Owners of small gardens want their grass kept short without walking behind a machine every week. They need a robotic lawn mower that works alone inside a buried boundary wire, returns to its charging station when the battery is low or rain begins, and starts again by itself.

The garden has bumps, banks, wet clippings and children. The machine must ride over small bumps without scalping the turf, and keep fingers and toes away from its blades. Anyone nearby must be able to stop it with one push from above. The owner sets it up on the machine itself, carries it in one hand, and hoses it down afterwards. The owner also changes the cutting height without tools.

The charging station exists. The mower backs onto it. Two sprung fingers, 22 mm apart on a prong 40 mm wide, press upward on the mower's contacts 97 mm above the ground and about 30 mm inside its tail. They supply 21 V and 0.8 A.

| Item | Target or limit |
|---|---|
| Yearly volume | 30,000 |
| Lawn area | up to 500 m² |
| Cutting width | 160 mm |
| Cutting height | from 25 mm or lower to 45 mm or higher |
| Travel speed | at least 0.25 m/s |
| Slope | 25 % |
| Battery | 20 V class, 18 V nominal |
| Running time | 2 h at 18 W average |
| Recharging | within 3.5 h |
| Length × width × height | at most 560 × 360 × 240 mm |
| Mass | at most 6.5 kg |
| Water | IPX5 |
| Safety | EN 50636-2-107; blades at rest within 2 s of a stop, a lift or loss of power |

The designer's answer:

**What the lawn and the bank ask for**

I budget 5.5 kg, a weight of 54 N. On a 25 % slope gravity pulls back with 13 N, and I allow a tenth of the weight, 5 N, for rolling through grass. The wheels must therefore push with 18 N. Wheels of 182 mm at 30 rpm travel at 0.286 m/s. With a 160 mm cut that covers 165 m² an hour, or 329 m² in the 2 h that even an aged pack gives. Two charges a day pass over 500 m² about 1.3 times, before overlaps.

For shocks I put three times the whole weight, 160 N, on one driven wheel. The caster carries about a third of the weight downhill; tripled, that is 55 N.

**Three points on the ground, with the cutter ahead of the axle**

Two driven rear wheels steer by their difference in speed, and one swivel caster carries the nose. Four wheels would stand steadier, but on uneven turf one of them hangs free, and it may be a driven one. Three points keep both driven wheels loaded.

A cutter under the axle would follow turns best. Its guide is 63 mm across, though, and the gearmotors leave only 20 mm between their ends. Moving the wheels apart by 43 mm makes the mower 364 mm wide, over the limit. The blade axis therefore stands 119 mm ahead of the axle. The cut reaches 80 mm to each side and the wheels 160 mm, so a strip along walls stays uncut.

**Turning the wheels without loading the gearboxes**

On the bank each wheel needs 18 N / 2 × 0.091 m = 0.82 N·m. The bought 36 mm planetary gearmotor gives 1.2 N·m continuously and 2.5 N·m at peak. One wheel pushing alone in a turn needs 1.6 N·m, which only the peak covers.

A wheel directly on the 8 mm gearbox shaft would hang about 50 mm from the gearbox face. At 160 N that is 8 N·m, or 160 MPa in the shaft. Instead, a 10 mm stainless spindle runs in two 6000 bearings, 12 mm between centres. The wheel's middle is 22 mm outside the outer bearing, which carries 160 × 34 / 12 = 450 N against a static rating of about 1.9 kN. The spindle sees 36 MPa. A 4 mm tang in a 4.3 mm slot passes on torque and little else.

The wheel is glass-filled polypropylene, moulded over a die-cast aluminium hub. Flats in plastic would see about 64 MPa at peak torque and creep loose.

**A cutter that gives way**

A rigid bar would bring the whole rotor's energy to a stone. Three hinged steel blades of 35 × 18 × 0.6 mm weigh about 2.5 g each and fold back. At 3,200 rpm their tips run at 27 m/s, and each pulls on its pivot with 18 N. The brushless motor drives the disc directly: 0.12 N·m × 335 rad/s = 40 W at peak.

To change the height, I could move both wheel drives or slide the disc along its shaft. The first doubles the mechanism. The second needs a seal that turns and slides among clippings. I move the whole motor in a cup, with a lip seal at its shaft and a rubber bellows round the cup.

The cup rests by its weight on three ramps in a geared drum. A knob turns the drum through 17 and 51 teeth, so 270° at the knob gives 90° at the drum and 30 mm of height. A sprung ball holds each 15° step, 1.7 mm of height. Because the cup only rests there, it can ride up over a bump, by 6 to 36 mm; scalping is to be tested. It has 0.4 mm of play on 57 mm at the lowest cut, so it is PBT, which takes up hardly any water. Drum and pinion are acetal.

A shield travels with the blades. Its comb reaches 7 mm below them, with gaps of 7.4 mm at the roots, so grass enters at every setting. Its tips stand up to 43 mm above the ground, so a hand can pass beneath; the shield must reach lower or wider.

**One tub, with the controls on its lid**

Sealing the outer shell would mean a long joint round the wheel arches. I seal an inner tub instead, and its lid is the deck with knob, keys, display and stop flap. The deck squeezes a 4 mm sponge cord to 2.7 mm. Rain in the knob's pit leaves through a pipe that crosses the tub. The battery hatch has its own foam seal, and a membrane vent evens out the pressure.

**Stopping it and carrying it**

A floating shell would feel collisions directly, but lifting the mower by it would load its soft mounts. The shell is fixed, and a hoop round the nose is the handle, its strength still to be worked out. Motor current and an accelerometer detect collisions.

The 65 × 68 mm stop flap turns 4° and moves a magnet above the closed deck. When the nose is lifted, the caster drops 10 mm and takes another magnet away from its sensors. Either signal cuts the motor supply in hardware, and relays short the motor windings.

**What 30,000 a year asks of the shapes**

That is 120 sets a working day, which one mould for each large piece can supply. The main covers have 2.8 mm walls and drafted bosses, and the upper part of the shell's opening leans 4° where steel shuts on steel. Shell and deck are ABS, which needs a UV-stabilised grade outdoors; the red hoop and flap are ASA, which keeps its colour in the sun. Tub, blade guard and tail pan are glass-filled polypropylene. The caster fork, motor plates and charging contacts are stamped, the spindles turned, and the blades stamped, hardened and ground. Motors, bearings, lip seals, battery, connectors and most screws are bought.

**Wires, assembly and service**

The main board lies over the axle, and a nose board carries the boundary-wire coils. Six plugs go into the main board, and only the two wheel plugs are alike. An 11-core cable hangs in a loose loop for the cutter's travel. The battery slides onto blades under the main board and has no lead.

Grommet, vent and wheel drives go into the tub first. Pinion and drum are then meshed in plain view, mark against mark, before cutter, caster and boards. Shell and undersides follow, then deck, knob and hoop, and last the shield, blades, wheels and battery. For service, 8 mm holes underneath reach the screws of hoop and deck, so the undersides stay on. The shield's brim crowds two of the deck's screws, so disc and shield come off before the deck. Four screws free the battery.

**Check against the brief**

- Volume: the processes suit 30,000 a year; not costed.
- Lawn area: 329 m² a charge by calculation, with an aged pack; even coverage to be tested.
- Cutting width: met, 160 mm.
- Cutting height: met, 20 to 50 mm for 25 to 45.
- Speed: 0.286 m/s at 30 rpm and 18 V, but about 0.24 at 15 V, under the 0.25 asked. The gearmotors need a faster ratio; to be tested uphill on a low battery.
- Slope: torque suffices straight up, 0.82 of 1.2 N·m; how long the peak may serve turns has to be worked out; grip on wet grass to be tested.
- Battery: met, 20 V class, 18 V nominal.
- Running time: 18 V × 2.5 Ah / 18 W = 2.5 h with a new pack, and still 2 h when it has aged to 80 %; to be tested. Cells of 2 Ah would give 2 h only when new.
- Recharging: 2.5 Ah / 0.8 A = 3.1 h, which leaves 0.4 h for the final taper; to be tested. Cells of 3.5 h × 0.8 A = 2.8 Ah would leave none.
- Size: met as drawn, about 507 × 321 × 211 mm of 560 × 360 × 240; to be checked again with the bumper and the tail's lift sensor.
- Mass: 5.5 kg budgeted of 6.5; not shown until the pieces are added up.
- IPX5: to be tested.
- Safety: not met until tail and nose have the sensors named below and the shield keeps hands out. I estimate 1.1 s for the blades to stop; this and access to the blades are to be tested.
- Charging station: met, contacts 22 mm apart, 30 mm inside the tail, with undersides at 96.7 mm. Rain electrodes are drawn; the software for return and restart isn't shown and must be tested.

Two weak spots stay open. The uncut edge needs a trimmer, which the buyer must be asked about. On a slope, only gear friction and shorted motors hold the parked mower, and it may creep; unless they hold 0.6 N·m a wheel, the drives need a brake.

Besides the shield, two others could hurt a child. A lift by the tail is seen only by the accelerometer, which may take a low lift for a bank. The tail needs its own lift sensor that cuts the motor supply in hardware; which part can drop there has to be worked out, and it may cost width. The model that follows has neither this sensor nor the bumper below, and both hold up its release, as does the shield. Soft collisions may be noticed late. The nose needs a sprung bumper with a switch, which takes some of the 53 mm left in length; its travel and its guides have to be worked out.

design.py (build123d, millimetres) builds the pieces and their assembly, and ends with product, the parts list, where each made piece names the folder of its shop programs. Its other words: bodies: what moves as one, the first standing still; joins: how the copies of a body hold; joints: a tree, each at 0 in the pose drawn; stops: copies that meet at the end of a range; couples: gears, screws, belts and cables; followers: pushed along until they touch; rolls: how it runs on the floor; springs: their two ends; cables: drawn only; order: each copy with the way it comes from, and how far; show: about six seconds of the product at work; along: threaded on before the wire is fixed; yearly: how many are made in a year; spec: the ratings, loads, sizes and flows of such a product; turn: leaves its place by turning; drives: what moves each axis; tools: tool points with their payload. Part 1 of 4:

FILE: design.py
"""Robotic lawn mower, 20 V, 160 mm cut. The origin is on the ground under the rear axle.
Sizes are in the body's frame, whose x runs from nose to tail; BODY turns that frame so that the nose points to -y."""
import functools
from math import acos, atan, cos, degrees, hypot, pi, radians, sin, sqrt, tan

from build123d import *


# ---------------------------------------------------------------- outer form
WALL = 2.8
SEAM = 0.6  # between the covers
TRIM_BED = WALL + 0.3  # the shell lies this much lower under the trim
NOSE_X = -192  # centre of the round nose
# height, front end, half width
NOSE_ROWS = [(40, -344, 156), (58, -343, 155), (76, -342, 154), (94, -341, 153), (110, -339.5, 151), (122, -336, 147.5), (133, -327, 141),
             (145, -314, 131.5), (157, -301, 122), (169, -288, 112.5), (181, -275, 103)]
NOSE_TAPER = 0.025  # the sides draw in toward the wheels
RIM = [(-370, 59), (-95, 53), (103, 61), (175, 61)]  # lower edge, from the side
ARCH = [(-94.5, 40), (-94, 131), (-52, 191.5), (20, 192), (55, 184), (80, 169), (96, 146), (101, 126), (105, 40)]
ARCH_Y = 119
# x, y of the crease, y at the top
SCOOP_ROWS = [(-45, 127, 124), (-110, 127, 124), (-175, 127, 122), (-240, 122, 114), (-305, 104, 95)]
SCOOP_Z, SCOOP_FALL = 122, 1.33
HAND_POCKET = [(0, 143), (30, 143), (56, 144), (71, 150), (79, 163), (83, 190)]  # y, z
LIP_X, LIP_R, LIP_LOW, LIP_HIGH, LIP_Y = -196, 152, 64, 70, 88
LEDGE_AT, LEDGE_TILT = (-97, 0, 164), 2  # the hoop's lower edge rises toward the nose
DECK_EDGE = [(-259, 0), (-257, 24), (-251, 48), (-239, 69), (-222, 82), (-198, 89), (-155, 92), (-105, 93), (-55, 90), (5, 83), (66, 71)]
COWL_FOOT = [(-294, 0), (-291, 29), (-281, 58), (-262, 81), (-231, 89), (-199, 90), (-155, 93), (-105, 94), (-85, 93)]
COWL_TOP = [(-259, 0), (-257, 24), (-251, 48), (-239, 69), (-222, 81), (-198, 87), (-155, 90), (-105, 91), (-85, 90)]
COWL_EDGE = [(-275, 197.4), (-222, 195.1), (-190, 190), (-70, 184)]
# crown: x, z on the centre line
CROWN_ROWS = [(-290, 199), (-235, 202), (-180, 202), (-125, 200.5), (-70, 198), (-20, 195), (24, 191.5), (60, 185), (95, 175), (125, 163)]
CROWN_R = 850
# across the back: centre, crown, valley, ridge, roof, brim
BACK_ROWS = [
    [(-125, 0, 200.5), (-125, 47, 199), (-125, 94, 195.5), (-125, 116, 204), (-125, 134, 198.5), (-125, 150, 193)],
    [(-72, 0, 198), (-72, 46, 197), (-72, 90, 193.5), (-72, 116, 204), (-72, 134, 198.5), (-72, 150, 193)],
    [(-20, 0, 195), (-20, 43, 194), (-20, 85, 190.5), (-20, 116, 204), (-20, 134, 198.5), (-20, 150, 193)],
    [(24, 0, 191.5), (24, 40, 190.5), (24, 78, 187.5), (24, 115, 202), (24, 134, 197.5), (24, 150, 192.5)],
    [(60, 0, 185), (60, 36, 184), (60, 71, 182), (60, 112, 196), (58, 133, 190.5), (55, 152, 184)],
    [(95, 0, 175), (94, 33, 174.5), (92, 65, 173), (88, 104, 184), (83, 131, 177), (76, 155, 169)],
    [(125, 0, 159), (124, 30, 158.5), (121, 59, 158), (112, 89, 165.5), (102, 128, 161), (90, 160, 153)],
    [(146, 0, 135), (145, 27, 135), (142, 53, 135), (136, 76, 137), (119, 124, 136), (98, 165, 133)],
    [(155, 0, 105), (154, 26, 105), (152, 52, 105), (148, 75, 105), (129, 124, 105), (101, 167, 105)],
    [(158, 0, 75), (157, 26, 75), (155, 52, 75), (151, 75, 75), (132, 124, 75), (103, 168, 75)],
    [(160, 0, 45), (159, 26, 45), (157, 52, 45), (153, 75, 45), (134, 124, 45), (105, 168, 45)]]
FLANK = [(161.5, 30), (158.5, 114), (140, 160), (137.5, 220)]  # y, z of the arch's lip
FACETS = [((-70, 118, 203.5), (-0.6, 0.67, 0.43)), ((-97, 125, 156), (-0.5, 0.86, 0.07))]  # front of the arch: a point and the normal
TRIM_EDGE = [(-130, 118.6), (-75, 118.6), (-20, 118.6), (26, 117.5), (60, 114.5), (89, 106.5), (115, 91), (139, 68), (160, 40)]
TRIM_END_Z = 133
# round the hoop: outer crease, inner edge
HOOP_ROWS = [((-334, 0, 189), (-306, 0, 197.5)), ((-331, 31, 189), (-304, 26, 197.5)),
             ((-322, 61, 189), (-298, 51, 197.5)), ((-307, 86, 189), (-286, 69, 197.5)),
             ((-281, 103, 189), (-267, 79, 197.5)), ((-248, 110.5, 188), (-241, 85, 197.5)),
             ((-213, 114, 187), (-211, 88.5, 197.5)), ((-178, 116, 185.5), (-178, 91.7, 197)),
             ((-143, 117, 184), (-143, 93.4, 196)), ((-108, 117.3, 182.5), (-108, 93.8, 195)), ((-73, 117.3, 181), (-73, 93, 194))]
HOOP_INNER_Z = 181
DECK_EAR = (76, 51)
PANEL, PANEL_T = [(37, 31.5), (95, 47)], 1.1
STEP_EDGE, STEP_Z, STEP_FALL = [(-234, 0), (-228, 32), (-210, 52), (-140, 58), (-62, 56)], 199.5, 0.024
WELL_EDGE, WELL_Z = [(-214, 0), (-209, 25), (-194, 37), (-160, 39), (-120, 39)], 192
KEY_WELL = (-131, -52.5, 42)  # x from, x to, half width
LABEL_Y, LABEL_Z, LABEL_R, LABEL_X, LABEL_LEAN = 70, (73.5, 91.5, 93.5, 111), 158, -341, 3.3
SIGN_COUNT, SIGN_DEPTH, LABEL_BORDER, BORDER_DEPTH = 8, 1.3, 2, 0.6

# ---------------------------------------------------------------- screws in plastic
PILOT, CLEAR, BOSS, TOWER = 2.8, 4, 7.5, 12
SMALL_PILOT, SMALL_CLEAR, SMALL_BOSS = 2.3, 3.2, 6.2
DRAFT = 0.7
BOSS_FLOOR, DRIVER_HOLE = 1.7, 8

# ---------------------------------------------------------------- for the moulds
COVE, THIN_COVE = WALL / 2, 1.1  # radii in the inside corners of full walls and of thinner ones
ROOT, THIN_ROOT = WALL / 4, 0.6  # and at the roots of their ribs and bosses, where more would sink
SHUT_OFF = 4  # degrees of lean where steel shuts on steel
GATE_ROOM = 0.8  # left free before the vestige of a gate
TUB_GATE, TUB_GATE_D, PANEL_GATE_W = (-14, 0), 5, 4

# ---------------------------------------------------------------- how the covers are fixed
RIM_Z = 160  # top of the chassis
SHELL_MOUNTS = [(-180, 103, RIM_Z), (-78, 101, 177), (58, 98, 172)]
TRIM_ON_LEDGE, LEDGE_PAD = [(-215, 101), (-135, 104)], 3.6
TRIM_IN_CUPS = [(-50, 104, 184), (38, 103, 180), (118, 48, 146)]
TAB_X, TAB_Y, TAB_Z, TAB_W = -25, 112, 192, 14
DECK_OPENING = [(RIM_Z, [(-132, 82), (-112, 86.5), (92, 86)]), (184, [(-120, 93.6), (-60, 91.5), (-30, 85)])]  # from that height up
LINER_Y, LINER_Z, LINER_WALL = 64, 172.8, 2.2
LINER_SCREWS, LINER_SEAT_Z = [(-313, -43), (-319.5, 0), (-313, 43)], 179
PORT_Y, PORT_Z, PORT_MOUNT = 22, 104, (131, 30, 126)  # charging port in the tail

# ---------------------------------------------------------------- deck and controls
SEAL_X0, SEAL_X1, SEAL_Y, SEAL_R = -182, 84, 68, 20  # centre line of the gasket
SEAL_TIP, SEAL_TIP_Z, CORD_D, GROOVE_W, GROOVE_DEPTH = 1.8, 158.2, 4, 5, 4.5  # the deck's tongue squeezes the cord by a third
DECK_SCREWS = [(-237, 55, 180), (-196, 77, 180), (-58, 78, 177), (76, 76, RIM_Z)]
DECK_RIB_AT, DECK_RIB = (77, 0, 148), (1.6, 102)  # keeps the low rear edge down on the gasket
TERRACE_Z = 170  # floor under the flap and the trim
FLAP_X0, FLAP_X1, FLAP_Y, FLAP_WALL = -31, 34, 34, 2.2
FLAP_TOP = [(-27.5, 208), (6, 205)]
FLAP_FIELD, FLAP_FIELD_AT, FLAP_FIELD_DEPTH = (26, 56), 16.2, 1.2  # its middle lies so far behind the front edge
FLAP_CHEEK = [(-24, 187), (-23.8, 199.2), (0, 195.6), (4.5, 191), (4.7, 187)]  # x, z of the step on each side
FLAP_PIVOT, TRUNNION_D, TONGUE_Y, TONGUE_X, CRADLE_Y = (45, 175.3), 5, 16, 62, 21
FLAP_SPRING_X, FLAP_SEAT_Z, FLAP_MAGNET_AT, FLAP_MAGNET = -10, 192, (-25.5, 0, 184.8), (10, 5)
TONGUE_T, TONGUE_RIBS = 2.6, (-14, -5, 5, 14)
KEEPER_PITCH, KEEPER_T, KEEPER_Z = 13, 1, 178
KNOB_X, KNOB_R, KNOB_TOP, KNOB_TURN, KNOB_PIT_Z = -170, 35, 211, -9, 188
LOBE_R, LOBE_W, KNOB_DIP, KNOB_DIP_R = 24.5, 17, 1.2, (10, 13.5)
STEM_R, NECK_Z, STEM_RING_SEAT = 7, 180, 2.6
CLICK_R, CLICKS, BALL_D, CLICK_DEPTH, CLICK_SEAT_Z = 24, 24, 4, 0.7, 207
KNOB_STOP_R, KNOB_STOP_H, KNOB_STOP_ARC, KNOB_TOOTH = (28, 34.5), 1.5, 6, 60  # end stops under the knob
KEY_X, KEY_PITCH, KEY_SIZE = -98, 19, (12, 15)
WINDOW_X, WINDOW_SIZE, LENS_T = -72.5, (21, 66), 1
FILM_X, FILM_SIZE, FILM_T = -81.5, (55, 80), 0.5
RAIN_AT, RAIN_PITCH, RAIN_PAD, RAIN_Z, RAIN_T, RAIN_SQUEEZE = (-72.5, 51), 8.5, (24, 13), 194, 3, 0.4
GUTTER_SIZE = (44, 3)  # runs out behind the rain pad, where the crown falls to its level
BOARD_T = 1.6
DISPLAY_Z, DISPLAY_SPAN, DISPLAY_SCREWS = 179.6, (-119, -36.5, 43), [(-114, 30), (-46, 30)]
KNOB_BASE_Z, KNOB_WALL, SPIGOT_D, SPIGOT_FLAT, SPIGOT_Z = 189.8, 2.2, 9, 3.2, (191.5, 201.5)
KNOB_CAP_D, KNOB_CAP_TOP, KNOB_CAP_SQUEEZE = 13, 209.2, 0.3
DRAIN_AT, DRAIN_BORE, DRAIN_RING, DRAIN_GLAND = (-182, -28), 5, (8, 1.5), (1.15, 2.2)  # gland: depth, length
DRAIN_SEAT_Z, DRAIN_LAP = 176, 4  # the deck's spout and the chassis' standpipe overlap so far on each side of the seat
SWITCH_H, DISPLAY_SIZE = 7, (19, 50.3, 8)
MAT_SIZE, MAT_FRAME, MAT_WEB, MAT_SQUEEZE, WEB_GAP, KEY_PLAY = (23, 84), 3, 0.8, 0.2, 0.4, 0.25
FLAP_ANGLE, FLAP_SPRING, CLICK_SPRING = 4, (10, 0.9), (3.9, 0.5)  # springs: outside and wire

# ---------------------------------------------------------------- wheels; heights are distances from the wheel's inner face
AXLE_Z, WHEEL_IN, WHEEL_W, WHEEL_TURNS = 91, 124, 36, (44, 76)
TREAD_R, RIM_R, SPIKES, SPIKE_ROOT, SPIKE_TIP, SPIKE_PHASE = 81.5, 78, 24, 5.6, 2, 9
WHEEL_WALL, DISH_R, DISH_Z, POCKET_R, POCKET_Z, SPOKE_W = 2.3, (61, 75), 31, (30, 60), 24, 21
SLOT_R, SLOT_W, SLOT_Z, CAP_R, CAP_TOP = (24.5, 67), 15, 27, 18.3, 35.4
SLOT_BORDER = (2.6, 0.6)  # raised round each slot: width, height
HUB_Z, CAP_CATCH_Z, CAP_BEAD, WASHER_T = (11, 20), 26, 0.6, 2
SPOKE_BLUNT = 0.3  # walls by which the hollow under a spoke's ridge ends short
HUB_HEX, HUB_COLLAR_D, HUB_SEAT_Z, HUB_SLEEVE_D, HUB_PLAY = 18, 25, 13, 27, 0.1  # the metal hub in the wheel
RIM_RIB_R, RIM_RIB_Z = 80, (16.8, 19.2)  # locks the tyre both ways

# ---------------------------------------------------------------- wheel drives
FLANGE_Y, FLANGE_T, FLANGE_PITCH = 75, 3, 42
NECK_R, NECK_BORE, MOTOR_FACE, PLATE_T = 21.5, 18.5, 90, 2
GEARMOTOR_R, GEARMOTOR_PCD, GEARMOTOR_PILOT, GEARMOTOR_END, GEARMOTOR_TAPPED = 18, 28, 20, 10, 6
BEARING_D, BEARING_OD, BEARING_W, BEARING_AT, BEARING_PRESS = 10, 26, 8, (104, 116), 0.04  # bearing 6000
SEAL_AT, SEAL_W, HOUSING_END = 124.7, 7, 132
SPINDLE_SPAN, COLLAR_D, COLLAR_END, THREAD_FROM = (94, 157), 12, 133, 143.4
SPINDLE_FLATS, FLATS_FROM, TANG, TANG_SLOT, SLOT_END = 8.4, 134.5, 4, 4.3, 99
PLATE_BORE, PLATE_NOTCH, PLATE_RING, NECK_END = GEARMOTOR_PILOT + 0.05, (4.6, 5.2), (36, 2.5), 88.1

# ---------------------------------------------------------------- chassis
TUB_FLOOR, TUB_NOSE_FLOOR, TUB_STEP_X, TUB_DRAFT, GROOVE_WALL, EAR_T = 58, 108, -31, 1, 2.2, 3
BAY_X, BAY_SIZE, BAY_TOP, PACK_PLUG_X = 40, (27.4, 97.4), 132, 45.5
PACK_SIZE, PACK_Z, PAD_SIZE, PAD_T, PAD_Y = (24, 94, 68), 61.1, (22, 34), 4, 27
HATCH_SIZE, HATCH_T, HATCH_SCREWS, HATCH_SEAL = (64, 116), 3.6, [(14, 38), (66, 38)], (5, 2.5, 1.8)  # seal: width, thickness, squeezed
GROMMET_AT, GROMMET_D, LEAD_D, LEAD_PITCH = (38, 144), 8, 1.6, 2.6
SOCKET_SIZE, HEADER_H, HEADER_HOLE, PRONG_SIZE, PRONG_PITCH = (7, 17, 10.4), 4, 1.8, (4, 0.8, 7), 5  # the pack's socket slides onto a blade header under the main board
MAIN_Z, MAIN_SPAN, MAIN_SCREWS = 144, (-58, 66, 50), [(-50, 42), (31, 42), (PACK_PLUG_X, 19)]
NOSE_BOARD_Z, NOSE_BOARD_SPAN, NOSE_BOARD_SCREWS = 140, (62, -196), [(-203, 38)]  # radius, rear edge
PORT_SPAN, PORT_ROOF = (108, 149, 40), 108
WELL_Y, WELL_TOP, PAN_RIB_Y = 118, 150, 84  # walls behind the wheels, and the ribs beside them
TAIL_EDGE, TAIL_SCREWS = [(-27, WELL_Y), (128, WELL_Y), (145, 76), (149, 50)], [(-16, 45)]
GUARD_NOSE, GUARD_REAR = [(-332, 0), (-327, 37), (-313, 70), (-291, 98), (-262, 117), (-228, 126), (-175, 130)], [(-103, 130), (-97, WELL_Y), (-36, WELL_Y)]
GUARD_RIBS, RIB_T = [(-240, -62, 110, 0), (-240, 62, 110, 0), (-285, 0, 123, 90), (-119, -109, 37, 90), (-119, 109, 37, 90)], 1.8  # x, y, length, turn
GUARD_SCREWS = [(-175, 54), (-62, 54)]
CONTACT_AT, CONTACT_T, CONTACT_W, CONTACT_RUNS, CONTACT_ANGLE, CONTACT_BEND = (115, 11, 97.5), 0.8, 10, (6, 22, 6), 35, 1.2

# ---------------------------------------------------------------- cutting unit, with heights from the blades
CUT_HEIGHT, CUT_RANGE, FLOAT = 40, (20, 50), 6
MODULE, PINION_TEETH, DRUM_TEETH, BACKLASH = 1.5, 17, 51, 0.3
BLADE_X = KNOB_X + MODULE * (PINION_TEETH + DRUM_TEETH) / 2
PINION_Z, PINION_FLANGE, SHAFT_R = TUB_NOSE_FLOOR + WALL, (14.6, 1.6), 10.6  # flange: radius, thickness
DRUM_Z = PINION_Z + 2
GUIDE_BORE, GUIDE_R, GUIDE_FOOT, GUIDE_TOP, GUIDE_BEAD, BRIDGE_R = 28.4, 31.7, 93, 170, 0.22, 48
DRUM_BORE, DRUM_R, DRUM_FACE, PINION_FACE, RAMP_Z, RAMP_ANGLE, RAMP_SPARE = 32, 35, 4.5, 7, 120, 90, 3
KNOB_RANGE = [round((height - CUT_HEIGHT) / (CUT_RANGE[1] - CUT_RANGE[0]) * RAMP_ANGLE * DRUM_TEETH / PINION_TEETH) for height in CUT_RANGE]
DRUM_SEAT_R, DRUM_GATE_D = 33.3, 2.8
LUG_W, LUG_R, LUG_PHASE = 4, 35.2, 60
CUP_R, CUP_FLOOR, CUP_TOP, CUP_WALL, CUP_STEP = 28.6, 26, 114, 2.4, 0.8
MOTOR_R, MOTOR_L, MOTOR_PCD, MOTOR_PILOT, SHAFT_D, SHAFT_FLAT, SHAFT_END = 24, 52, 32, 14, 8, 3.5, 9
MOTOR_TAPPED, SHAFT_TAPPED, BLADE_SEAL, SET_SCREW_L = 7.5, 10, (16, 5), 5  # seal: outside, width
MOTOR_BOSS, MOTOR_RING, MOTOR_GLAND = (9, 2), (4, 1.5), (7.8, 1.15)  # an O-ring round each of the motor's screws
SHIELD_Z, SHIELD_R, SHIELD_FOOT, SHIELD_SCREW_R, SHIELD_COVE = 16, 85, 3, 23.2, 0.8
COMB_R, COMB_X, COMB_Z, COMB_PITCH, COMB_T, COMB_FINS = (87, 98), 86, -7, 10, 2.6, 18  # radius at the tips and at the brim; x clears caster and tub
DISC_R, DISC_T, DISC_RIM_Z, DISC_HUB_Z, DISC_PCD, DISC_TURN = 66, 2.6, 1, 5, 25, 60
HUB_R, HUB_FLANGE, HUB_BOSS_R, HUB_TOP, HUB_PILOT, HUB_HOLE, SET_SCREW_Z = 17.5, 6, 9, 20, 12, 4.5, 16.5
PIVOT_R, BLADE_SIZE, BLADE_EYE, BLADE_HOLE, BLADE_BEVEL, BLADE_LAND = 54, (35, 18, 0.6), 9.5, 7.3, 20, 0.1
SHOULDER_D, SHOULDER_L, SCREW_HEAD, SCREW_THREAD, SCREW_KEY, SCREW_RELIEF = 7, 1.2, (10.5, 2.2), 6, (2.5, 1.6), (3, 1.1)
BELLOWS_R, BELLOWS_T, BELLOWS_FOLDS, CUFF, CUFF_T, CUFF_SQUEEZE, TIE_W, TIE_BITE = (33, 45), 1, 3, 7, 2, 0.45, 3.6, 0.3

# ---------------------------------------------------------------- caster
CASTER_X, TRAIL, CASTER_R, CASTER_W, CASTER_DROP = -256.5, 18, 32, 30, 10
FORK_T, FORK_GAP, FORK_TOP, FORK_SPAN, FORK_EYE, AXLE_D = 2.5, 31, 77, (-12, 14), 9, 6
AXLE_HEAD, AXLE_L = (10, 2), 40
STEM_D, STEM_COLLAR, STEM_SPAN, STEM_MAGNET = 8, (14, 3), (63, 144), (6, 10)
STEM_PLAY, STEM_END_D, STEM_GROOVE = 0.3, 7.5, (6, 0.75)  # 0.27 of play is left once the bushes are pressed in; groove for DIN 6799 6
BUSH_SIZE, POST_SPAN, BRACKET_SCREWS = (10, 10, 15, 1), (81, 119), [(-231, 16), (-204, 21)]  # bush: outside, length, flange, its thickness

# ---------------------------------------------------------------- harness
LUG_T, LUG_REACH, LUG_DROP = 0.8, 12, 1.7  # M3 ring terminals
# JST series: pitch, the header's length over its end pins, width, height, and the height when mated. XH carries power, PH only logic.
JST = {"XH": (2.5, 4.9, 5.75, 7, 9.8), "PH": (2, 3.9, 4.5, 6, 8)}
# middle of each connector: x, y, the turn of its row from x, its ways and its series; only the two wheels' plugs are alike
MAIN_PLUGS = {"left motor": (-52, -26, 90, 6, "XH"), "right motor": (-52, 26, 90, 6, "XH"), "blade motor": (-52, 0, 90, 11, "XH"),
              "charger": (60, -40, 90, 2, "XH"), "nose": (-33, 45, 0, 7, "PH"), "display": (-33, -45, 0, 9, "PH")}
DISPLAY_PLUGS = {"main": (-64, -37, 0, 9, "PH"), "rain": (-58, 38, 0, 2, "PH")}
NOSE_PLUG = (-201, 18, 90, 7, "PH")


# ---------------------------------------------------------------- sculpting helpers
def flipped(point):
    return (point[0], -point[1], *point[2:])


def both_sides(half):
    """A row of points that starts on the centre line, continued to the other side."""
    return [flipped(p) for p in half[:0:-1]] + list(half)


def pairs(points):
    """Each point and its twin on the other side."""
    return [q for p in points for q in (flipped(p), tuple(p))]


def shifted(line, by):
    """An open line of 2D points, moved to its left."""
    out = []
    for i, p in enumerate(line):
        lefts = [Vector(a[1] - b[1], b[0] - a[0]).normalized() for a, b in zip(line[max(i - 1, 0):i + 1], line[max(i - 1, 0) + 1:i + 2])]
        way = sum(lefts, Vector()).normalized()
        out.append(tuple(Vector(*p) + way * (by / way.dot(lefts[0])))[:2])
    return out


def sunk(grid, by):
    """A net of points, moved against its normal (next row x next point)."""
    net = [[Vector(p) for p in row] for row in grid]
    facing = {(i, j): (net[i + 1][j] - net[i][j + 1]).cross(net[i + 1][j + 1] - net[i][j]).normalized()
              for i in range(len(net) - 1) for j in range(len(net[0]) - 1)}
    out = []
    for i, row in enumerate(net):
        out.append([])
        for j, p in enumerate(row):
            near = [facing[k] for k in ((i - 1, j - 1), (i - 1, j), (i, j - 1), (i, j)) if k in facing]
            way = sum(near, Vector())
            out[-1].append(p - way * (by * len(near) / way.dot(way)))
    return out


def loop(*runs):
    """A closed wire: a curve through each run of points, and straight lines between the runs."""
    runs, edges = [[Vector(p) for p in run] for run in runs], []
    for run, following in zip(runs, runs[1:] + runs[:1]):
        if len(run) > 1:
            edges.append(Edge.make_spline(run) if len(run) > 2 else Edge.make_line(*run))
        if (run[-1] - following[0]).length > 1e-6:
            edges.append(Edge.make_line(run[-1], following[0]))
    return Wire(edges)


def corners(points):
    return [[p] for p in points]


def at_height(points, z):
    return [(p[0], p[1], z) for p in points]


def upright(z0, z1, *runs):
    """A prism on an outline seen from above."""
    return Solid.extrude(Face(loop(*(at_height(run, z0) for run in runs))), (0, 0, z1 - z0))


def crosswise(y0, y1, *runs):
    """A prism on an outline (x, z) seen from the side."""
    return Solid.extrude(Face(loop(*([(x, y0, z) for x, z in run] for run in runs))), (0, y1 - y0, 0))


def lengthwise(x0, x1, *runs):
    """A prism on an outline (y, z) seen from the front."""
    return Solid.extrude(Face(loop(*([(x0, y, z) for y, z in run] for run in runs))), (x1 - x0, 0, 0))


def beyond(point, normal, by=0.0):
    """All that lies in front of a plane, which is moved back by so much."""
    plane = Plane(Vector(point) - Vector(normal).normalized() * by, z_dir=normal)
    return Solid.make_box(1200, 1200, 600).moved(plane.location * Location((-600, -600, 0)))


def peg(foot, height, d, draft=DRAFT, way=(0, 0, 1)):
    """A cone of diameter d at its foot. It narrows with a positive draft, and a negative height hangs."""
    plane = Plane(foot, z_dir=Vector(way) * (1 if height > 0 else -1))
    if not draft:
        return Solid.make_cylinder(d / 2, abs(height), plane)
    return Solid.make_cone(d / 2, d / 2 - abs(height) * tan(radians(draft)), abs(height), plane)


def pilot(foot, depth, d=PILOT, way=(0, 0, 1)):
    """The cored hole for a thread-forming screw."""
    return peg(foot, depth, d, 0.55, way)


def block(centre, size, height, draft=DRAFT, radius=0.0, turn=0.0):
    """A rib or pad of that size at its foot, drafted like a peg."""
    wires = []
    for rise in (0, height):
        lean = abs(rise) * tan(radians(draft))
        wire = Wire.make_rect(size[0] - 2 * lean, size[1] - 2 * lean)
        wire = wire.fillet_2d(radius - lean, wire.vertices()) if radius else wire
        wires.append(wire.moved(Location(Vector(centre) + Vector(0, 0, rise), (0, 0, turn))))
    return Solid.make_loft(wires, ruled=True)


def turned(profile, centre=(0, 0, 0)):
    """A body of revolution about an upright axis, from corners (r, z)."""
    return Solid.revolve(Face(loop(*corners([(r, 0, z) for r, z in profile]))), 360, Axis.Z).moved(Location(centre))


def sector(radii, z, height, middle, arc, centre=(0, 0, 0)):
    """A low tooth with radial flanks; a negative height hangs."""
    section = [(radii[0], 0, z), (radii[1], 0, z), (radii[1] - 0.05, 0, z + height), (radii[0] + 0.05, 0, z + height)]
    return Solid.revolve(Face(loop(*corners(section))), arc, Axis.Z).moved(Location(centre, (0, 0, middle - arc / 2)))


def around(radius, count, start=0.0, centre=(0, 0)):
    return [(centre[0] + radius * cos(radians(start + 360 * k / count)), centre[1] + radius * sin(radians(start + 360 * k / count))) for k in range(count)]


def twin(shape):
    return [shape, shape.mirror(Plane.XZ)]


def whole(result):
    """What a boolean gave, as one shape."""
    solids = [s for part in result for s in part.solids()] if isinstance(result, list) else result.solids()
    return solids[0] if len(solids) == 1 else Compound(list(solids))


def less(shape, *tools):
    for tool in tools:
        shape = whole(shape.cut(*tool) if isinstance(tool, list) else shape.cut(tool))
    return shape


def joined(shape, *others):
    for other in others:
        shape = whole(shape.fuse(*other) if isinstance(other, list) else shape.fuse(other))
    return shape


def within(shape, *others):
    for other in others:
        shape = whole(shape.intersect(other))
    return shape


def inside_corners(body, where=lambda p: True, bend=44.5):
    """The edges at which two faces meet in a hollow of so many degrees or more, chosen by where their middles lie."""
    sides = {}
    for face in body.faces():
        for edge in face.edges():
            if where(edge @ 0.5):
                sides.setdefault(edge, []).append((face.normal_at(edge @ 0.5), edge % 0.5))
    return ShapeList(edge for edge, (one, *other) in sides.items() if other and other[0][0].cross(one[0]).dot(one[1]) > sin(radians(bend)))


def on_level(*heights):
    return lambda p: any(abs(p.Z - z) < 0.01 for z in heights)


def on_circles(centres, radius):
    return lambda p: any(abs(hypot(p.X - x, p.Y - y) - radius) < 0.6 for x, y, *_ in centres)


def round_end(body, radius, end=0):
    """A body with the edges of its lowest face rounded; end -1: of its highest."""
    return body.fillet(radius, body.faces().sort_by(Axis.Z)[end].edges())


# ---------------------------------------------------------------- the bodies that the covers are cut from; depth: how far under the skin
def ledge_z(x):
    return LEDGE_AT[2] + (LEDGE_AT[0] - x) * tan(radians(LEDGE_TILT))


def over_ledge(by):
    return beyond(LEDGE_AT, (sin(radians(LEDGE_TILT)), 0, cos(radians(LEDGE_TILT))), by)


@functools.cache
def nose_body(depth):
    grid = []
    for z, front, half in NOSE_ROWS:
        bow = [(NOSE_X + (front - NOSE_X) * cos(radians(a)), half * sin(radians(a)), z) for a in range(0, 91, 15)]
        grid.append(both_sides(bow + [(x, half - (x - NOSE_X) * NOSE_TAPER * min(max((135 - z) / 30, 0), 1), z) for x in (-155, -120, -85, -50)]))
    rows = sunk(grid, depth)
    rows[0], rows[-1] = at_height([tuple(p) for p in rows[0]], NOSE_ROWS[0][0] - depth), at_height([tuple(p) for p in rows[-1]], NOSE_ROWS[-1][0] - depth)
    return Solid.make_loft([loop(row) for row in rows])


def scoop_body(depth):
    sections = []
    for x, crease, top in SCOOP_ROWS:
        line = shifted([(crease + 45, SCOOP_Z - 45 * SCOOP_FALL), (crease, SCOOP_Z), (top + (top - crease) * 0.6, 183)], depth)
        foot, knee, head = (Vector(x, y, z) for y, z in line)
        a, b = knee + (foot - knee).normalized() * 6, knee + (head - knee).normalized() * 6
        sections.append(loop([foot], [a, (a + b) / 4 + knee / 2, b], [head], [(head.X, 200, head.Z)], [(head.X, 200, foot.Z)]))
    return Solid.make_loft(sections)


def lip_body(depth, top, radius):
    """The flared foot of the nose."""
    line = shifted([(radius + 0.05, 45), (radius - 0.2, top - 1.5), (radius - 20, top + 5)], depth)
    return turned([(0, line[0][1]), *line, (0, line[-1][1])], (LIP_X, 0, 0))


def cowl_body(depth, top):
    """The sloping wall under the deck's front edge; top: how far its upper edge is lowered."""
    foot, head = both_sides(at_height(COWL_FOOT, 127)), both_sides(at_height(COWL_TOP, 198))
    rows = sunk([foot, [Vector(b) + (Vector(b) - Vector(a)) * 0.15 for a, b in zip(foot, head)]], depth)
    rows = [[a + (b - a) * ((z - a.Z) / (b.Z - a.Z)) for a, b in zip(*rows)] for z in (130 - depth, 206)]
    rows = [[p + Vector(2 * depth * (k in (0, len(row) - 1)), 0, 0) for k, p in enumerate(row)] for row in rows]
    edge = [(x, z - top) for x, z in COWL_EDGE]
    return less(Solid.make_loft([loop(row) for row in rows], ruled=True), crosswise(-120, 120, *corners([*edge, (edge[-1][0], 230), (edge[0][0], 230)])))


def crown_z(x, y=0):
    (xa, za), (xb, zb) = next(pair for pair in zip(CROWN_ROWS, CROWN_ROWS[1:]) if x <= pair[1][0])
    return za + (zb - za) * (x - xa) / (xb - xa) - y * y / (2 * CROWN_R)


@functools.cache
def crown_body(depth):
    """All under the deck's crowned top."""
    return Solid.make_loft([loop([(x, y, z - depth - y * y / (2 * CROWN_R)) for x, z in CROWN_ROWS], [(CROWN_ROWS[-1][0], y, 120 - depth)],
                                 [(CROWN_ROWS[0][0], y, 120 - depth)])
                            for y in (-130, -65, 0, 65, 130)])


@functools.cache
def back_loft(depth):
    rows = sunk([both_sides(row) for row in BACK_ROWS], depth)
    rows[0] = [Vector(BACK_ROWS[0][0][0] - depth, p.Y, p.Z) for p in rows[0]]
    floor = BACK_ROWS[-1][0][2] - depth
    rows[-1] = [Vector(p.X, p.Y, floor) for p in rows[-1]]
    keel = [rows[0][0].X, -80, -45, -20, 0, 15, 28, 39, 48, 55, 60]
    return Solid.make_loft([loop(r[:3], r[3:8], r[8:], [(x, 172, floor)], [(x, -172, floor)]) for r, x in zip(rows, keel)])


@functools.cache
def back_top(depth):
    return less(back_loft(depth), *twin(beyond(*FACETS[0], depth)))


@functools.cache
def back_body(depth):
    """Tail and wheel arches."""
    flank = shifted(FLANK, depth)
    chin = within(beyond(*FACETS[1], depth), beyond((0, 0, 180), (0, 0, -1)))
    return less(within(back_top(depth), lengthwise(-140, 180, *corners(flank + [(-y, z) for y, z in flank[::-1]]))), *twin(chin))


def trim_field(more):
    """Where the red trim covers the back."""
    edge = shifted(TRIM_EDGE, more)
    return upright(TRIM_END_Z - more, 230, edge, [flipped(p) for p in edge[::-1]])


def under_rim(by):
    """All under the shell's lower edge and in the wheel arches, grown by so much."""
    rim, arch = [(x, z + by) for x, z in RIM], shifted(ARCH, by)
    port = shifted([(-PORT_Y - 8, 40), (-PORT_Y, PORT_Z), (PORT_Y, PORT_Z), (PORT_Y + 8, 40)], by)
    arches = twin(crosswise(ARCH_Y - by, 220, *corners(arch[:3]), arch[3:-1], arch[-1:]))
    return joined(crosswise(-220, 220, *corners([*rim, (rim[-1][0], 0), (rim[0][0], 0)])), [*arches, lengthwise(145 - by, RIM[-1][0], *corners(port))])


@functools.cache
def shell_body(depth):
    pocket = shifted([(-y, z) for y, z in HAND_POCKET[:0:-1]] + HAND_POCKET, -depth)
    nose = less(nose_body(depth), beyond((depth - 88, 0, 0), (1, 0, 0)), over_ledge(depth + SEAM),
                *twin(scoop_body(depth)), lengthwise(-360, -225 + depth, pocket))
    step = shifted([(LIP_Y + 16, LIP_HIGH - 20), (LIP_Y - 12, LIP_HIGH + 15)], depth)
    high = within(lip_body(depth, LIP_HIGH, LIP_R - 0.4), lengthwise(-360, -290, *corners(step + [(-y, z) for y, z in step[::-1]])))
    low = within(lip_body(depth, LIP_LOW, LIP_R), beyond((-230, 0, 0), (-1, 0, 0)))
    back = less(back_body(depth), less(trim_field(SEAM + depth), back_top(depth + TRIM_BED)))
    cups = [peg((x, y, z - depth), 40, BOSS + 2.5 + 2 * depth, -3) for x, y, z in pairs(TRIM_IN_CUPS)]
    return joined(nose, joined(low, high), cowl_body(depth, -5 if depth == WALL else depth / 8), less(back, cups))


@functools.cache
def hoop_body(depth):
    grid = []
    for (xo, yo, zo), (xi, yi, zi) in HOOP_ROWS:
        out = Vector(xo - xi, yo - yi).normalized()
        grid.append([Vector(xi, yi, 150) - out * 0.8, Vector(xi, yi, zi), Vector(xo, yo, zo), Vector(xo, yo, 150) + out * 0.8])
    grid = [[Vector(flipped(tuple(p))) for p in row] for row in grid[:0:-1]] + grid
    rows = [[Vector(row[0].X, row[0].Y, 150 - depth), row[1], row[2], Vector(row[3].X, row[3].Y, 150 - depth)] for row in sunk(grid, depth)]
    for k in (0, -1):
        rows[k] = [Vector(HOOP_ROWS[-1][0][0], p.Y, p.Z) for p in rows[k]]
    radius, sections = max(2.6 - depth, 0.8), []
    for a, b, c, d in rows:
        rounds = []
        for before, corner, after in ((a, b, c), (b, c, d)):
            p, q = corner + (before - corner).normalized() * radius, corner + (after - corner).normalized() * radius
            rounds.append([p, (p + q) / 4 + corner / 2, q])
        sections.append(loop([a], *rounds, [d]))
    return Solid.make_loft(sections)


def deck_outline(more=0.0):
    """The deck's runs from above: round the nose, then the ears and the notch behind the flap."""
    half = [*DECK_EDGE, DECK_EAR, (FLAP_X1, FLAP_Y + 1), (FLAP_X1, 0)]
    line = shifted([flipped(DECK_EDGE[1]), *half], more)[1:-1]
    count = len(DECK_EDGE)
    return both_sides(line[:count]), *corners(line[count:]), *corners([flipped(p) for p in line[:count - 1:-1]])


def hoop_gap(by):
    """The opening of the hoop, below its short inner wall."""
    return upright(100, HOOP_INNER_Z + by, shifted(both_sides([inner[:2] for _, inner in HOOP_ROWS]), WALL + 1.2 + by / 2))


def hoop_part(depth, into):
    """The hoop as far as the sloping fronts of the arches, and so far into them."""
    ends = within(beyond(FACETS[0][0], Vector(FACETS[0][1]) * -1, -into), beyond((0, 80, 0), (0, 1, 0)), beyond((-135, 0, 0), (1, 0, 0)))
    return less(hoop_body(depth), twin(ends))


def under_hoop(by):
    return less(beyond((-80, 0, 0), (-1, 0, 0)), over_ledge(-by))


def panel_field(more):
    edge = shifted([(PANEL[0][0], 0), *PANEL, (PANEL[1][0], 0)], more)[1:3]
    return upright(160, 200, *corners(edge + [flipped(p) for p in edge[::-1]]))


def seal_wire(more, z):
    """The gasket's line, moved outward by so much."""
    y, x1, r = SEAL_Y + more, SEAL_X1 + more, SEAL_R + more
    bulge = r * (1 - sqrt(0.5))
    path = [((SEAL_X0, -y), (SEAL_X0 - y, 0), (SEAL_X0, y)), ((SEAL_X0, y), (x1 - r, y)),
            ((x1 - r, y), (x1 - bulge, y - bulge), (x1, y - r)), ((x1, y - r), (x1, r - y)),
            ((x1, r - y), (x1 - bulge, bulge - y), (x1 - r, -y)), ((x1 - r, -y), (SEAL_X0, -y))]
    return Wire([(Edge.make_line if len(p) == 2 else Edge.make_three_point_arc)(*at_height(p, z)) for p in path])


def seal_body(more, z0, z1, draft):
    """A body on the gasket's line that widens from z0 toward z1."""
    return Solid.make_loft([seal_wire(more, z0), seal_wire(more + abs(z1 - z0) * tan(radians(draft)), z1)], ruled=True)


def hollow_of(edge, z, fall, slope, depth):
    """A depression in the deck: its floor's edge, the floor's height and fall, and the slope of its sides."""
    wires = []
    for rise in (0, 16):
        line = shifted(both_sides(edge), rise * slope + depth * (hypot(1, slope) - slope))
        for end in (0, -1):
            line[end] = (line[end][0] + depth + rise * slope, line[end][1])
        wires.append(loop([(x, y, z - depth + rise - (x - edge[0][0]) * fall) for x, y in line]))
    return Solid.make_loft(wires, ruled=True)


@functools.cache
def deck_body(depth, draft=1.1):
    """The crown with its step, wells and the terrace under the flap, whose walls have that draft."""
    x0, x1, half = KEY_WELL
    keys = block(((x0 + x1) / 2, 0, WELL_Z - depth), (x1 - x0 + 1.2 * depth, 2 * half + 1.2 * depth), 16, -30, 7 + 0.6 * depth)
    wells = joined(hollow_of(WELL_EDGE, WELL_Z, 0, 0.8, depth), keys, peg((KNOB_X, 0, KNOB_PIT_Z - depth), 6 + depth, 2 * (KNOB_R + 0.6 + depth), -1))
    half = [(FLAP_X0 - 1.5, 0), (FLAP_X0 - 1.5, FLAP_Y - 2), (FLAP_X0 + 1.5, FLAP_Y + 1), (FLAP_X1, FLAP_Y + 0.6),
            (DECK_EAR[0] - 0.5, DECK_EAR[1]), (62, 78), (62, 140), (140, 140)]
    outlines = [shifted(both_sides(half), depth + lean) for lean in (0, 40 * tan(radians(draft)))]
    terrace = Solid.make_loft([loop(*corners(at_height(line[:7] + line[8:], z))) for line, z in zip(outlines, (TERRACE_Z - depth, TERRACE_Z + 40))], ruled=True)
    rain = block((*RAIN_AT, RAIN_Z - depth), (RAIN_PAD[0] + 0.6 + 2 * depth, RAIN_PAD[1] + 0.6 + 2 * depth), 12, -2, RAIN_PAD[1] / 2 + depth)
    gutter = block((RAIN_AT[0] + GUTTER_SIZE[0] / 2 + 4, RAIN_AT[1], RAIN_Z - depth), (GUTTER_SIZE[0], GUTTER_SIZE[1] + depth), 6, -40)
    return less(crown_body(depth), hollow_of(STEP_EDGE, STEP_Z, STEP_FALL, 1.2, depth), wells, [terrace, joined(rain, gutter)])


def label_drum(more):
    """The round floor of the nose's label field."""
    return Solid.make_cylinder(LABEL_R + more, 80, Plane((0, 0, -20))).moved(label_place())


def nose_field(y, width, z0, z1, radius):
    """A prism with round corners that enters the nose from the front."""
    return block((0, 0, 0), (z1 - z0, width), 40, 0, radius).moved(Location((LABEL_X - 10, y, (z0 + z1) / 2), (0, 90, 0)))


def label_place():
    return Location((LABEL_X, 0, LABEL_Z[0]), (0, LABEL_LEAN, 0)) * Location((LABEL_R, 0, 0))


# ---------------------------------------------------------------- covers
def ledge_seats():
    """Level pads on the shell's sloping ledge, which the hoop stands on."""
    return [(x, y, ledge_z(x) - SEAM / 2) for x, y in pairs(TRIM_ON_LEDGE)]


def shell_opening():
    """Room for the deck: over the chassis, and wider under the deck's edge, with leaning sides."""
    low, high = (upright(z, 220, *corners(half + [flipped(p) for p in half[::-1]])) for z, half in DECK_OPENING)
    return [low, high.draft(high.faces().filter_by(Axis.Z, reverse=True), Plane.XY.offset(DECK_OPENING[1][0]), -SHUT_OFF)]


def make_shell():
    mounts, port = pairs(SHELL_MOUNTS), pairs([PORT_MOUNT])
    hanging = [peg(p, 30, BOSS, -DRAFT) for p in mounts[2:] + port]
    standing = [turned([(0, RIM_Z), (BOSS / 2, RIM_Z), (BOSS / 2 + 0.15, ledge_z(x) - 2), (BOSS / 2, RIM_Z + 13), (0, RIM_Z + 13)], (x, y, 0))
                for x, y, _ in mounts[:2]]
    round_cup = lambda p: any(0 < hypot(p.X - x, p.Y - y) - BOSS / 2 - WALL < 2.5 for x, y, _ in pairs(TRIM_IN_CUPS))
    sign = 2 * LABEL_Y / SIGN_COUNT
    fields = [less(nose_field(0, 2 * (LABEL_Y + LABEL_BORDER), LABEL_Z[0] - LABEL_BORDER, LABEL_Z[3] + LABEL_BORDER, 3), nose_body(BORDER_DEPTH)),
              less(nose_field(0, 2 * LABEL_Y, *LABEL_Z[:2], 1), label_drum(0)),
              less(Compound([nose_field(sign * (k + 0.5) - LABEL_Y, sign - 1.2, *LABEL_Z[2:], 1) for k in range(SIGN_COUNT)]), nose_body(SIGN_DEPTH))]
    with BuildPart() as shell:
        add(shell_body(0))
        add(under_rim(0), mode=Mode.SUBTRACT)
        add(less(shell_body(WALL), hanging), mode=Mode.SUBTRACT)
        add(joined(*shell_opening()), mode=Mode.SUBTRACT)
        fillet(inside_corners(shell.part, lambda p: COWL_FOOT[0][0] < p.X < TRIM_ON_LEDGE[1][0] and abs(p.Y) < COWL_FOOT[-1][1]), COVE)  # foot of the cowl
        fillet(inside_corners(shell.part, lambda p: p.X > 0 and p.Z > RIM_Z and abs(p.Y) > ARCH_Y - 1), ROOT)  # under the arches
        fillet(inside_corners(shell.part, lambda p: p.X < TRIM_ON_LEDGE[1][0] and p.Z > SCOOP_Z + 10, 40), THIN_COVE)  # under the hand pocket and the ledges
        fillet(inside_corners(shell.part, lambda p: p.Z > TRIM_IN_CUPS[0][2] and on_circles(mounts, BOSS / 2)(p) or round_cup(p)), ROOT)
        add(standing + [peg(p, -LEDGE_PAD, BOSS + 1, 0) for p in ledge_seats()])
        for field in fields:  # a sunk panel, and in it the beds of the label and the warning signs
            add(field, mode=Mode.SUBTRACT)
        pilots = [pilot(p, depth) for p, depth in zip(mounts + port, (11.5, 11.5, 15, 15, 13.5, 13.5, 18, 18))]
        holes = [peg((x, y, 160), 12, CLEAR, 0) for x, y in pairs(TRIM_ON_LEDGE)] + [peg((x, y, z - 5), 6, CLEAR, 0) for x, y, z in pairs(TRIM_IN_CUPS)]
        slots = [block((TAB_X, y, TAB_Z - 2), (TAB_W + 2, 3.6), 14, 0) for y in (-TAB_Y, TAB_Y)]
        add(pilots + holes + slots, mode=Mode.SUBTRACT)
    return shell.part


def trim_bosses():
    """Where the screws enter the trim, and how deep each boss is cored."""
    return ([(p, 22.2) for p in ledge_seats()] + [(p, 12) for p in pairs(TRIM_IN_CUPS)] + [((x, y, LINER_SEAT_Z), 12) for x, y in LINER_SCREWS])


def make_trim():
    """The red hoop, shoulder bands and tail in one."""
    bosses = [peg(p, 30, BOSS, -DRAFT) for p, _ in trim_bosses()]
    tabs = [block((TAB_X, y, TAB_Z), (TAB_W, 1.6), 15, -DRAFT) for y in (-TAB_Y, TAB_Y)]
    gate_room = block((PANEL[0][0], 0, 160), (2 * GATE_ROOM, PANEL_GATE_W + 2), 40, 0, 0.4)  # for the badge panel's gate
    with BuildPart() as trim:
        add(back_top(0))
        add(trim_field(0), mode=Mode.INTERSECT)
        add(upright(100, 230, *deck_outline(2 * SEAM)), mode=Mode.SUBTRACT)
        add(less(back_top(WALL), bosses[4:10] + tabs), mode=Mode.SUBTRACT)
        add(less(joined(panel_field(0.3), gate_room), back_loft(PANEL_T)), mode=Mode.SUBTRACT)
        add(hoop_part(0, WALL / 2))
        add(less(hoop_part(WALL, 2 * WALL), bosses[:4] + bosses[10:]), mode=Mode.SUBTRACT)
        add(less(under_hoop(0), bosses[:4]), mode=Mode.SUBTRACT)
        add(hoop_gap(0), mode=Mode.SUBTRACT)
        add([pilot(p, depth) for p, depth in trim_bosses()], mode=Mode.SUBTRACT)
    return trim.part


def make_badge_panel():
    with BuildPart() as panel:
        add(panel_field(0))
        add(back_loft(0), mode=Mode.INTERSECT)
        add(back_loft(PANEL_T), mode=Mode.SUBTRACT)
    return panel.part


def liner_band(inner, outer, z0, z1, draft):
    """A band along the front of the hoop, from so far outside its inner edge to so far outside its outer edge."""
    wires = []
    for z, lean in ((z0, 0), (z1, (z1 - z0) * tan(radians(draft)))):
        lines = [shifted(both_sides([row[k][:2] for row in HOOP_ROWS[:6]]), by) for k, by in ((1, inner + lean), (0, outer - lean))]
        wires.append(loop(at_height(lines[0], z), at_height(lines[1][::-1], z)))
    return Solid.make_loft(wires, ruled=True)


def make_hoop_liner():
    """Closes the hoop's channel where the hand grips it."""
    with BuildPart() as liner:
        add(liner_band(0, -WALL - 0.4, LINER_Z, HOOP_INNER_Z - 0.3, 1))
        add(less(liner_band(LINER_WALL, 0, LINER_Z + LINER_WALL, HOOP_INNER_Z + 2, -1),
                 [peg((x, y, LINER_Z), LINER_SEAT_Z - LINER_Z, BOSS + 5, 2) for x, y in LINER_SCREWS]), mode=Mode.SUBTRACT)
        add(block((-300, 0, LINER_Z), (100, 2 * LINER_Y), 12, 1), mode=Mode.INTERSECT)
        fillet(inside_corners(liner.part), THIN_COVE)
        add([peg((x, y, LINER_Z), LINER_SEAT_Z - LINER_Z - LINER_WALL, BOSS + 0.5, 2) for x, y in LINER_SCREWS], mode=Mode.SUBTRACT)
        with Locations(*at_height(LINER_SCREWS, LINER_SEAT_Z)):
            Hole(CLEAR / 2, 4)
    return liner.part

def make_label():
    span = 2 * (LABEL_Y - 1) / LABEL_R
    with BuildPart() as label:
        with BuildSketch(Plane.XZ):
            with Locations((-LABEL_R - 0.15, (LABEL_Z[1] - LABEL_Z[0]) / 2 - 0.3)):
                Rectangle(0.3, LABEL_Z[1] - LABEL_Z[0] - 3)
        revolve(axis=Axis.Z, revolution_arc=degrees(span) / 2)
        mirror(about=Plane.XZ)
    return label.part


def key_spots():
    return [(KEY_X, KEY_PITCH * (k - 1.5)) for k in range(4)]


def rain_spots():
    return [(RAIN_AT[0] + way * RAIN_PITCH / 2, RAIN_AT[1]) for way in (-1, 1)]


def keeper_spots():
    return pairs([(FLAP_PIVOT[0] + way * KEEPER_PITCH / 2, CRADLE_Y) for way in (-1, 1)])


def make_deck():
    """The grey top, which is also the lid of the chassis."""
    edge = both_sides(DECK_EDGE)
    tail = [(69, 70.5), (71, 82), (82, 82), (SEAL_X1 + 4, 72)]
    screws, board = pairs(DECK_SCREWS), pairs(DISPLAY_SCREWS)
    wall = less(seal_body(SEAL_TIP / 2, SEAL_TIP_Z, 205, 0.6), seal_body(-SEAL_TIP / 2, SEAL_TIP_Z, 205, -0.6))
    bosses = [peg(p, 30, BOSS, -DRAFT) for p in screws] + [peg((x, y, DISPLAY_Z + BOARD_T), 20, SMALL_BOSS, -DRAFT) for x, y in board]
    neck = turned([(0, NECK_Z), (STEM_R + 4, NECK_Z), (STEM_R + 4.1, KNOB_PIT_Z - 1), (STEM_R + 2.2, KNOB_PIT_Z - 1),
                   (STEM_R + 2, KNOB_PIT_Z + 2.5), (0, KNOB_PIT_Z + 2.5)], (KNOB_X, 0, 0))
    bore = turned([(0, NECK_Z), (STEM_R + 2, NECK_Z), (STEM_R + 1.6, NECK_Z + 0.6), (STEM_R + 1.6, NECK_Z + STEM_RING_SEAT),
                   (STEM_R + 0.25, NECK_Z + STEM_RING_SEAT), (STEM_R + 0.15, KNOB_PIT_Z - WALL / 2),
                   (STEM_R + 0.25, KNOB_PIT_Z + 3), (0, KNOB_PIT_Z + 3)], (KNOB_X, 0, 0))
    stops = [sector(KNOB_STOP_R, KNOB_PIT_Z, KNOB_STOP_H, KNOB_TURN + KNOB_TOOTH + end + way * KNOB_STOP_ARC, KNOB_STOP_ARC, (KNOB_X, 0, 0))
             for end, way in zip(KNOB_RANGE, (-1, 1))]
    tip, shoulder, r = DRAIN_SEAT_Z - DRAIN_LAP, DRAIN_SEAT_Z + DRAIN_GLAND[1], DRAIN_RING[0] / 2 + 0.1
    spout = turned([(0, tip), (r - 0.6, tip), (r - 0.04, tip + 0.8), (r + 0.02, shoulder), (r + 0.9, shoulder), (r + 1, KNOB_PIT_Z - 1),
                    (0, KNOB_PIT_Z - 1)], (*DRAIN_AT, 0))
    drain = turned([(0, tip), (DRAIN_BORE / 2, tip), (DRAIN_BORE / 2 - 0.15, KNOB_PIT_Z - WALL / 2), (DRAIN_BORE / 2 + 1, KNOB_PIT_Z),
                    (0, KNOB_PIT_Z)], (*DRAIN_AT, 0))  # from the lowest place of the wells
    px, pz = FLAP_PIVOT
    on_seal = lambda p: seal_wire(0, p.Z).distance_to(p) < SEAL_TIP
    under_crown = lambda p: p.Z > crown_z(p.X, p.Y) - WALL - 1
    with BuildPart() as deck:
        add(deck_body(0))
        add(upright(140, 220, edge, *corners(tail + [flipped(p) for p in tail[::-1]])), mode=Mode.INTERSECT)
        add(less(deck_body(WALL), wall, bosses, block(DECK_RIB_AT, DECK_RIB, 21, -0.6)), mode=Mode.SUBTRACT)
        fillet(inside_corners(deck.part, lambda p: FLAP_X0 - 2 * WALL < p.X < DECK_EAR[0] and abs(p.Y) < DECK_EAR[1] and under_crown(p)), COVE)
        fillet(inside_corners(deck.part, lambda p: WELL_Z < p.Z < STEP_Z - WALL and STEP_EDGE[0][0] < p.X < WELL_EDGE[0][0]), COVE)  # under the step
        fillet(inside_corners(deck.part, on_level(TERRACE_Z)), COVE)
        fillet(inside_corners(deck.part, on_circles([(KNOB_X, 0)], KNOB_R + 0.6 + WALL)), COVE)
        fillet(inside_corners(deck.part, on_level(KNOB_PIT_Z)), ROOT + 0.3)  # clear of the knob's tooth
        fillet(inside_corners(deck.part, lambda p: on_level(TERRACE_Z - WALL)(p) or on_circles(screws, BOSS / 2)(p) or on_seal(p) and under_crown(p)), ROOT)
        add([neck, spout, *stops, turned([(2.4, 0), (4, 0), (3.8, 4), (2.5, 4)], (FLAP_SPRING_X, 0, TERRACE_Z))])  # and the spring's spigot
        add([peg((x, y, TERRACE_Z), KEEPER_Z - TERRACE_Z, SMALL_BOSS + 1.6, 1) for x, y in keeper_spots()])
        add([block((px, y, TERRACE_Z), (KEEPER_PITCH - 4, 4), pz - TRUNNION_D / 2 - 0.1 - TERRACE_Z, 1) for y in (-CRADLE_Y, CRADLE_Y)])  # the trunnions' beds
        fillet(inside_corners(deck.part, on_level(KNOB_PIT_Z - WALL)), ROOT)
        pilots = [pilot((x, y, z), TERRACE_Z - z if x > 0 else crown_z(x, y) - z - 2) for x, y, z in screws]
        pilots += [pilot((x, y, DISPLAY_Z + BOARD_T), WELL_Z - BOSS_FLOOR - DISPLAY_Z - BOARD_T, SMALL_PILOT) for x, y in board]
        pilots += [pilot((x, y, KEEPER_Z), -9.1, SMALL_PILOT) for x, y in keeper_spots()]
        clicks = [peg((x, y, KNOB_PIT_Z - CLICK_DEPTH), CLICK_DEPTH + 0.2, 1.8, -45) for x, y in around(CLICK_R, CLICKS, KNOB_TURN, (KNOB_X, 0))]
        ticks = [block((x, y, WELL_Z - 0.4), (2, 1), 1, 0, turn=45 + 90 * k) for k, (x, y) in enumerate(around(KNOB_R + 2.6, 4, 45, (KNOB_X, 0)))]
        add([bore, drain, *pilots, *clicks, *ticks], mode=Mode.SUBTRACT)
        with BuildSketch(Plane.XY.offset(WELL_Z)):
            with Locations(*key_spots()):
                RectangleRounded(KEY_SIZE[0] + 0.6, KEY_SIZE[1] + 0.6, 3.3)
            with Locations((WINDOW_X, 0)):
                RectangleRounded(WINDOW_SIZE[0] - 3, WINDOW_SIZE[1] - 5, 2)
        extrude(amount=-WALL, mode=Mode.SUBTRACT)
        with BuildSketch(Plane.XY.offset(WELL_Z)):  # rebate for the lens
            with Locations((WINDOW_X, 0)):
                RectangleRounded(WINDOW_SIZE[0] + 0.4, WINDOW_SIZE[1] + 0.4, 4.2)
        extrude(amount=FILM_T - LENS_T, mode=Mode.SUBTRACT)
        add(block((WINDOW_X, 0, WELL_Z - WALL), (DISPLAY_SIZE[0] + 1, DISPLAY_SIZE[1] + 1), 0.7, 0), mode=Mode.SUBTRACT)
        with Locations(*at_height(rain_spots(), RAIN_Z)):
            Hole(1.6, WALL)
    return deck.part


# ---------------------------------------------------------------- controls
def flap_body(depth):
    (xf, zf), (xr, zr) = FLAP_TOP
    foot, heel = FLAP_PIVOT[1] - depth, crown_z(FLAP_X1) - 1
    plans = []
    for z, lean in ((foot, 0), (186, 0.2), (212, 3.2)):
        plan = Wire.make_rect(90 - 2 * (lean + depth), 2 * (FLAP_Y - lean - depth))
        plans.append(plan.fillet_2d(6.5 - lean / 2 - depth, plan.vertices()).moved(Location((FLAP_X0 + 45, 0, z))))
    side = shifted([(xf - 10, zf + 10 * (zf - zr) / (xr - xf)), (xr, zr), (20, 199.5), (FLAP_X1 - 0.6, heel), (FLAP_X1 - 0.2, foot - 3)], -depth)
    body = within(Solid.make_loft(plans, ruled=True), crosswise(-40, 40, side[:1], side[1:4], side[4:], [(side[0][0], side[4][1])]))
    body = body.fillet(8 - depth, [e for e in body.edges() if abs(e.center().X - xr) < 2 and abs(e.center().Y) < 1])
    brow = [e for e in body.edges() if e.bounding_box().min.Z > heel - 0.5 and abs(e.tangent_at(0.5).Z) < 0.8
            and (abs(e.center().Y) > 20 or e.center().X < xf + 1)]
    if depth:
        return body.fillet(2 * COVE, [e for e in body.edges() if abs(e.center().Z - heel) < 2 * depth and abs(e.center().Y) < 1 and e.center().X > xr])
    return body.fillet(1.5, brow)


def make_stop_flap():
    px, pz = FLAP_PIVOT
    (mx, _, mz), (d, thick) = FLAP_MAGNET_AT, FLAP_MAGNET
    pocket = joined(peg((mx - thick / 2 - 0.1, 0, mz), thick + 0.2, d + 0.1, 0, (1, 0, 0)), block((mx, 0, mz), (thick + 0.2, d + 0.1), -d / 2, 0),
                    block((mx, 0, mz), (thick - 0.2, d - 3), 19.4))
    spring_tube = peg((FLAP_SPRING_X, 0, FLAP_SEAT_Z), 20, 11, -DRAFT)
    tongue = joined(block((px, 0, pz), (50, 2 * TONGUE_Y), TONGUE_T, 0), [block((px, y, pz + 1), (52, 2), 8) for y in TONGUE_RIBS])
    side = [(FLAP_X1 - 2, pz), (TONGUE_X, pz), (TONGUE_X, pz + TONGUE_T + 0.8), (px + 1, pz + 8), (FLAP_X1 - 2, pz + 8)]
    tongue = within(tongue.fillet(THIN_ROOT, inside_corners(tongue, on_level(pz + TONGUE_T))), crosswise(-FLAP_Y, FLAP_Y, *corners(side)))
    slope = degrees(atan((FLAP_TOP[0][1] - FLAP_TOP[1][1]) / (FLAP_TOP[1][0] - FLAP_TOP[0][0])))
    top = Location((FLAP_TOP[0][0], 0, FLAP_TOP[0][1]), (0, slope, 0))
    field = block((FLAP_FIELD_AT, 0, -FLAP_FIELD_DEPTH), [side - 2 for side in FLAP_FIELD], 4, -40, 2.5).moved(top)
    lining = block((0, 0, -FLAP_FIELD_DEPTH - FLAP_WALL), (2 * FLAP_FIELD_AT + FLAP_FIELD[0] - 2, 3 * FLAP_Y), 4, -70).moved(top)  # the wall under it
    cheeks = within(block((0, 0, FLAP_CHEEK[0][1]), (60, 2 * FLAP_Y - 0.8), 14), crosswise(-FLAP_Y, FLAP_Y, *corners(FLAP_CHEEK)))
    with BuildPart() as flap:
        add(flap_body(0))
        add(cheeks)
        add(less(flap_body(FLAP_WALL), [block((FLAP_X1 - 8, y, pz + 1), (15, 1.3), 30, -0.6) for y in TONGUE_RIBS],
                 lining, spring_tube, block((mx - 1, 0, mz - d / 2), (thick + 5, d + 3), 30, -DRAFT)), mode=Mode.SUBTRACT)
        fillet(inside_corners(flap.part, lambda p: FLAP_Y / 3 + 4 < abs(p.Y) < FLAP_Y - FLAP_WALL - 0.5 and p.Z > FLAP_SEAT_Z and p.X < FLAP_X1), THIN_COVE)
        fillet(inside_corners(flap.part, lambda p: abs(p.Y) < TONGUE_Y and p.Z > pz + 2 * TONGUE_T and p.X < FLAP_X1 - FLAP_WALL), THIN_ROOT)
        add(peg((FLAP_SPRING_X, 0, FLAP_SEAT_Z), -4, 8, 3))  # spigot for the spring
        add([peg((FLAP_SPRING_X, 0, FLAP_SEAT_Z - 4), 15, 5.4, 0.6), pocket, field], mode=Mode.SUBTRACT)
        add(tongue)
        fillet(inside_corners(flap.part, lambda p: abs(p.X - FLAP_X1) < 1 and on_level(pz + TONGUE_T)(p)), THIN_ROOT)
        with Locations((px, 0, pz)):
            Cylinder(TRUNNION_D / 2, 2 * CRADLE_Y + 6, rotation=(90, 0, 0))
        add(block((TONGUE_X - 1.5, 0, pz), (2.2, 2 * TONGUE_Y - 4), TERRACE_Z - pz, 2))  # heel: the upper stop
    return flap.part


def make_flap_keeper():
    with BuildPart() as keeper:
        with BuildSketch():
            RectangleRounded(KEEPER_PITCH + 8, 8, 1)
            with GridLocations(KEEPER_PITCH, 0, 2, 1):
                Circle(SMALL_CLEAR / 2, mode=Mode.SUBTRACT)
        extrude(amount=KEEPER_T)
    return keeper.part
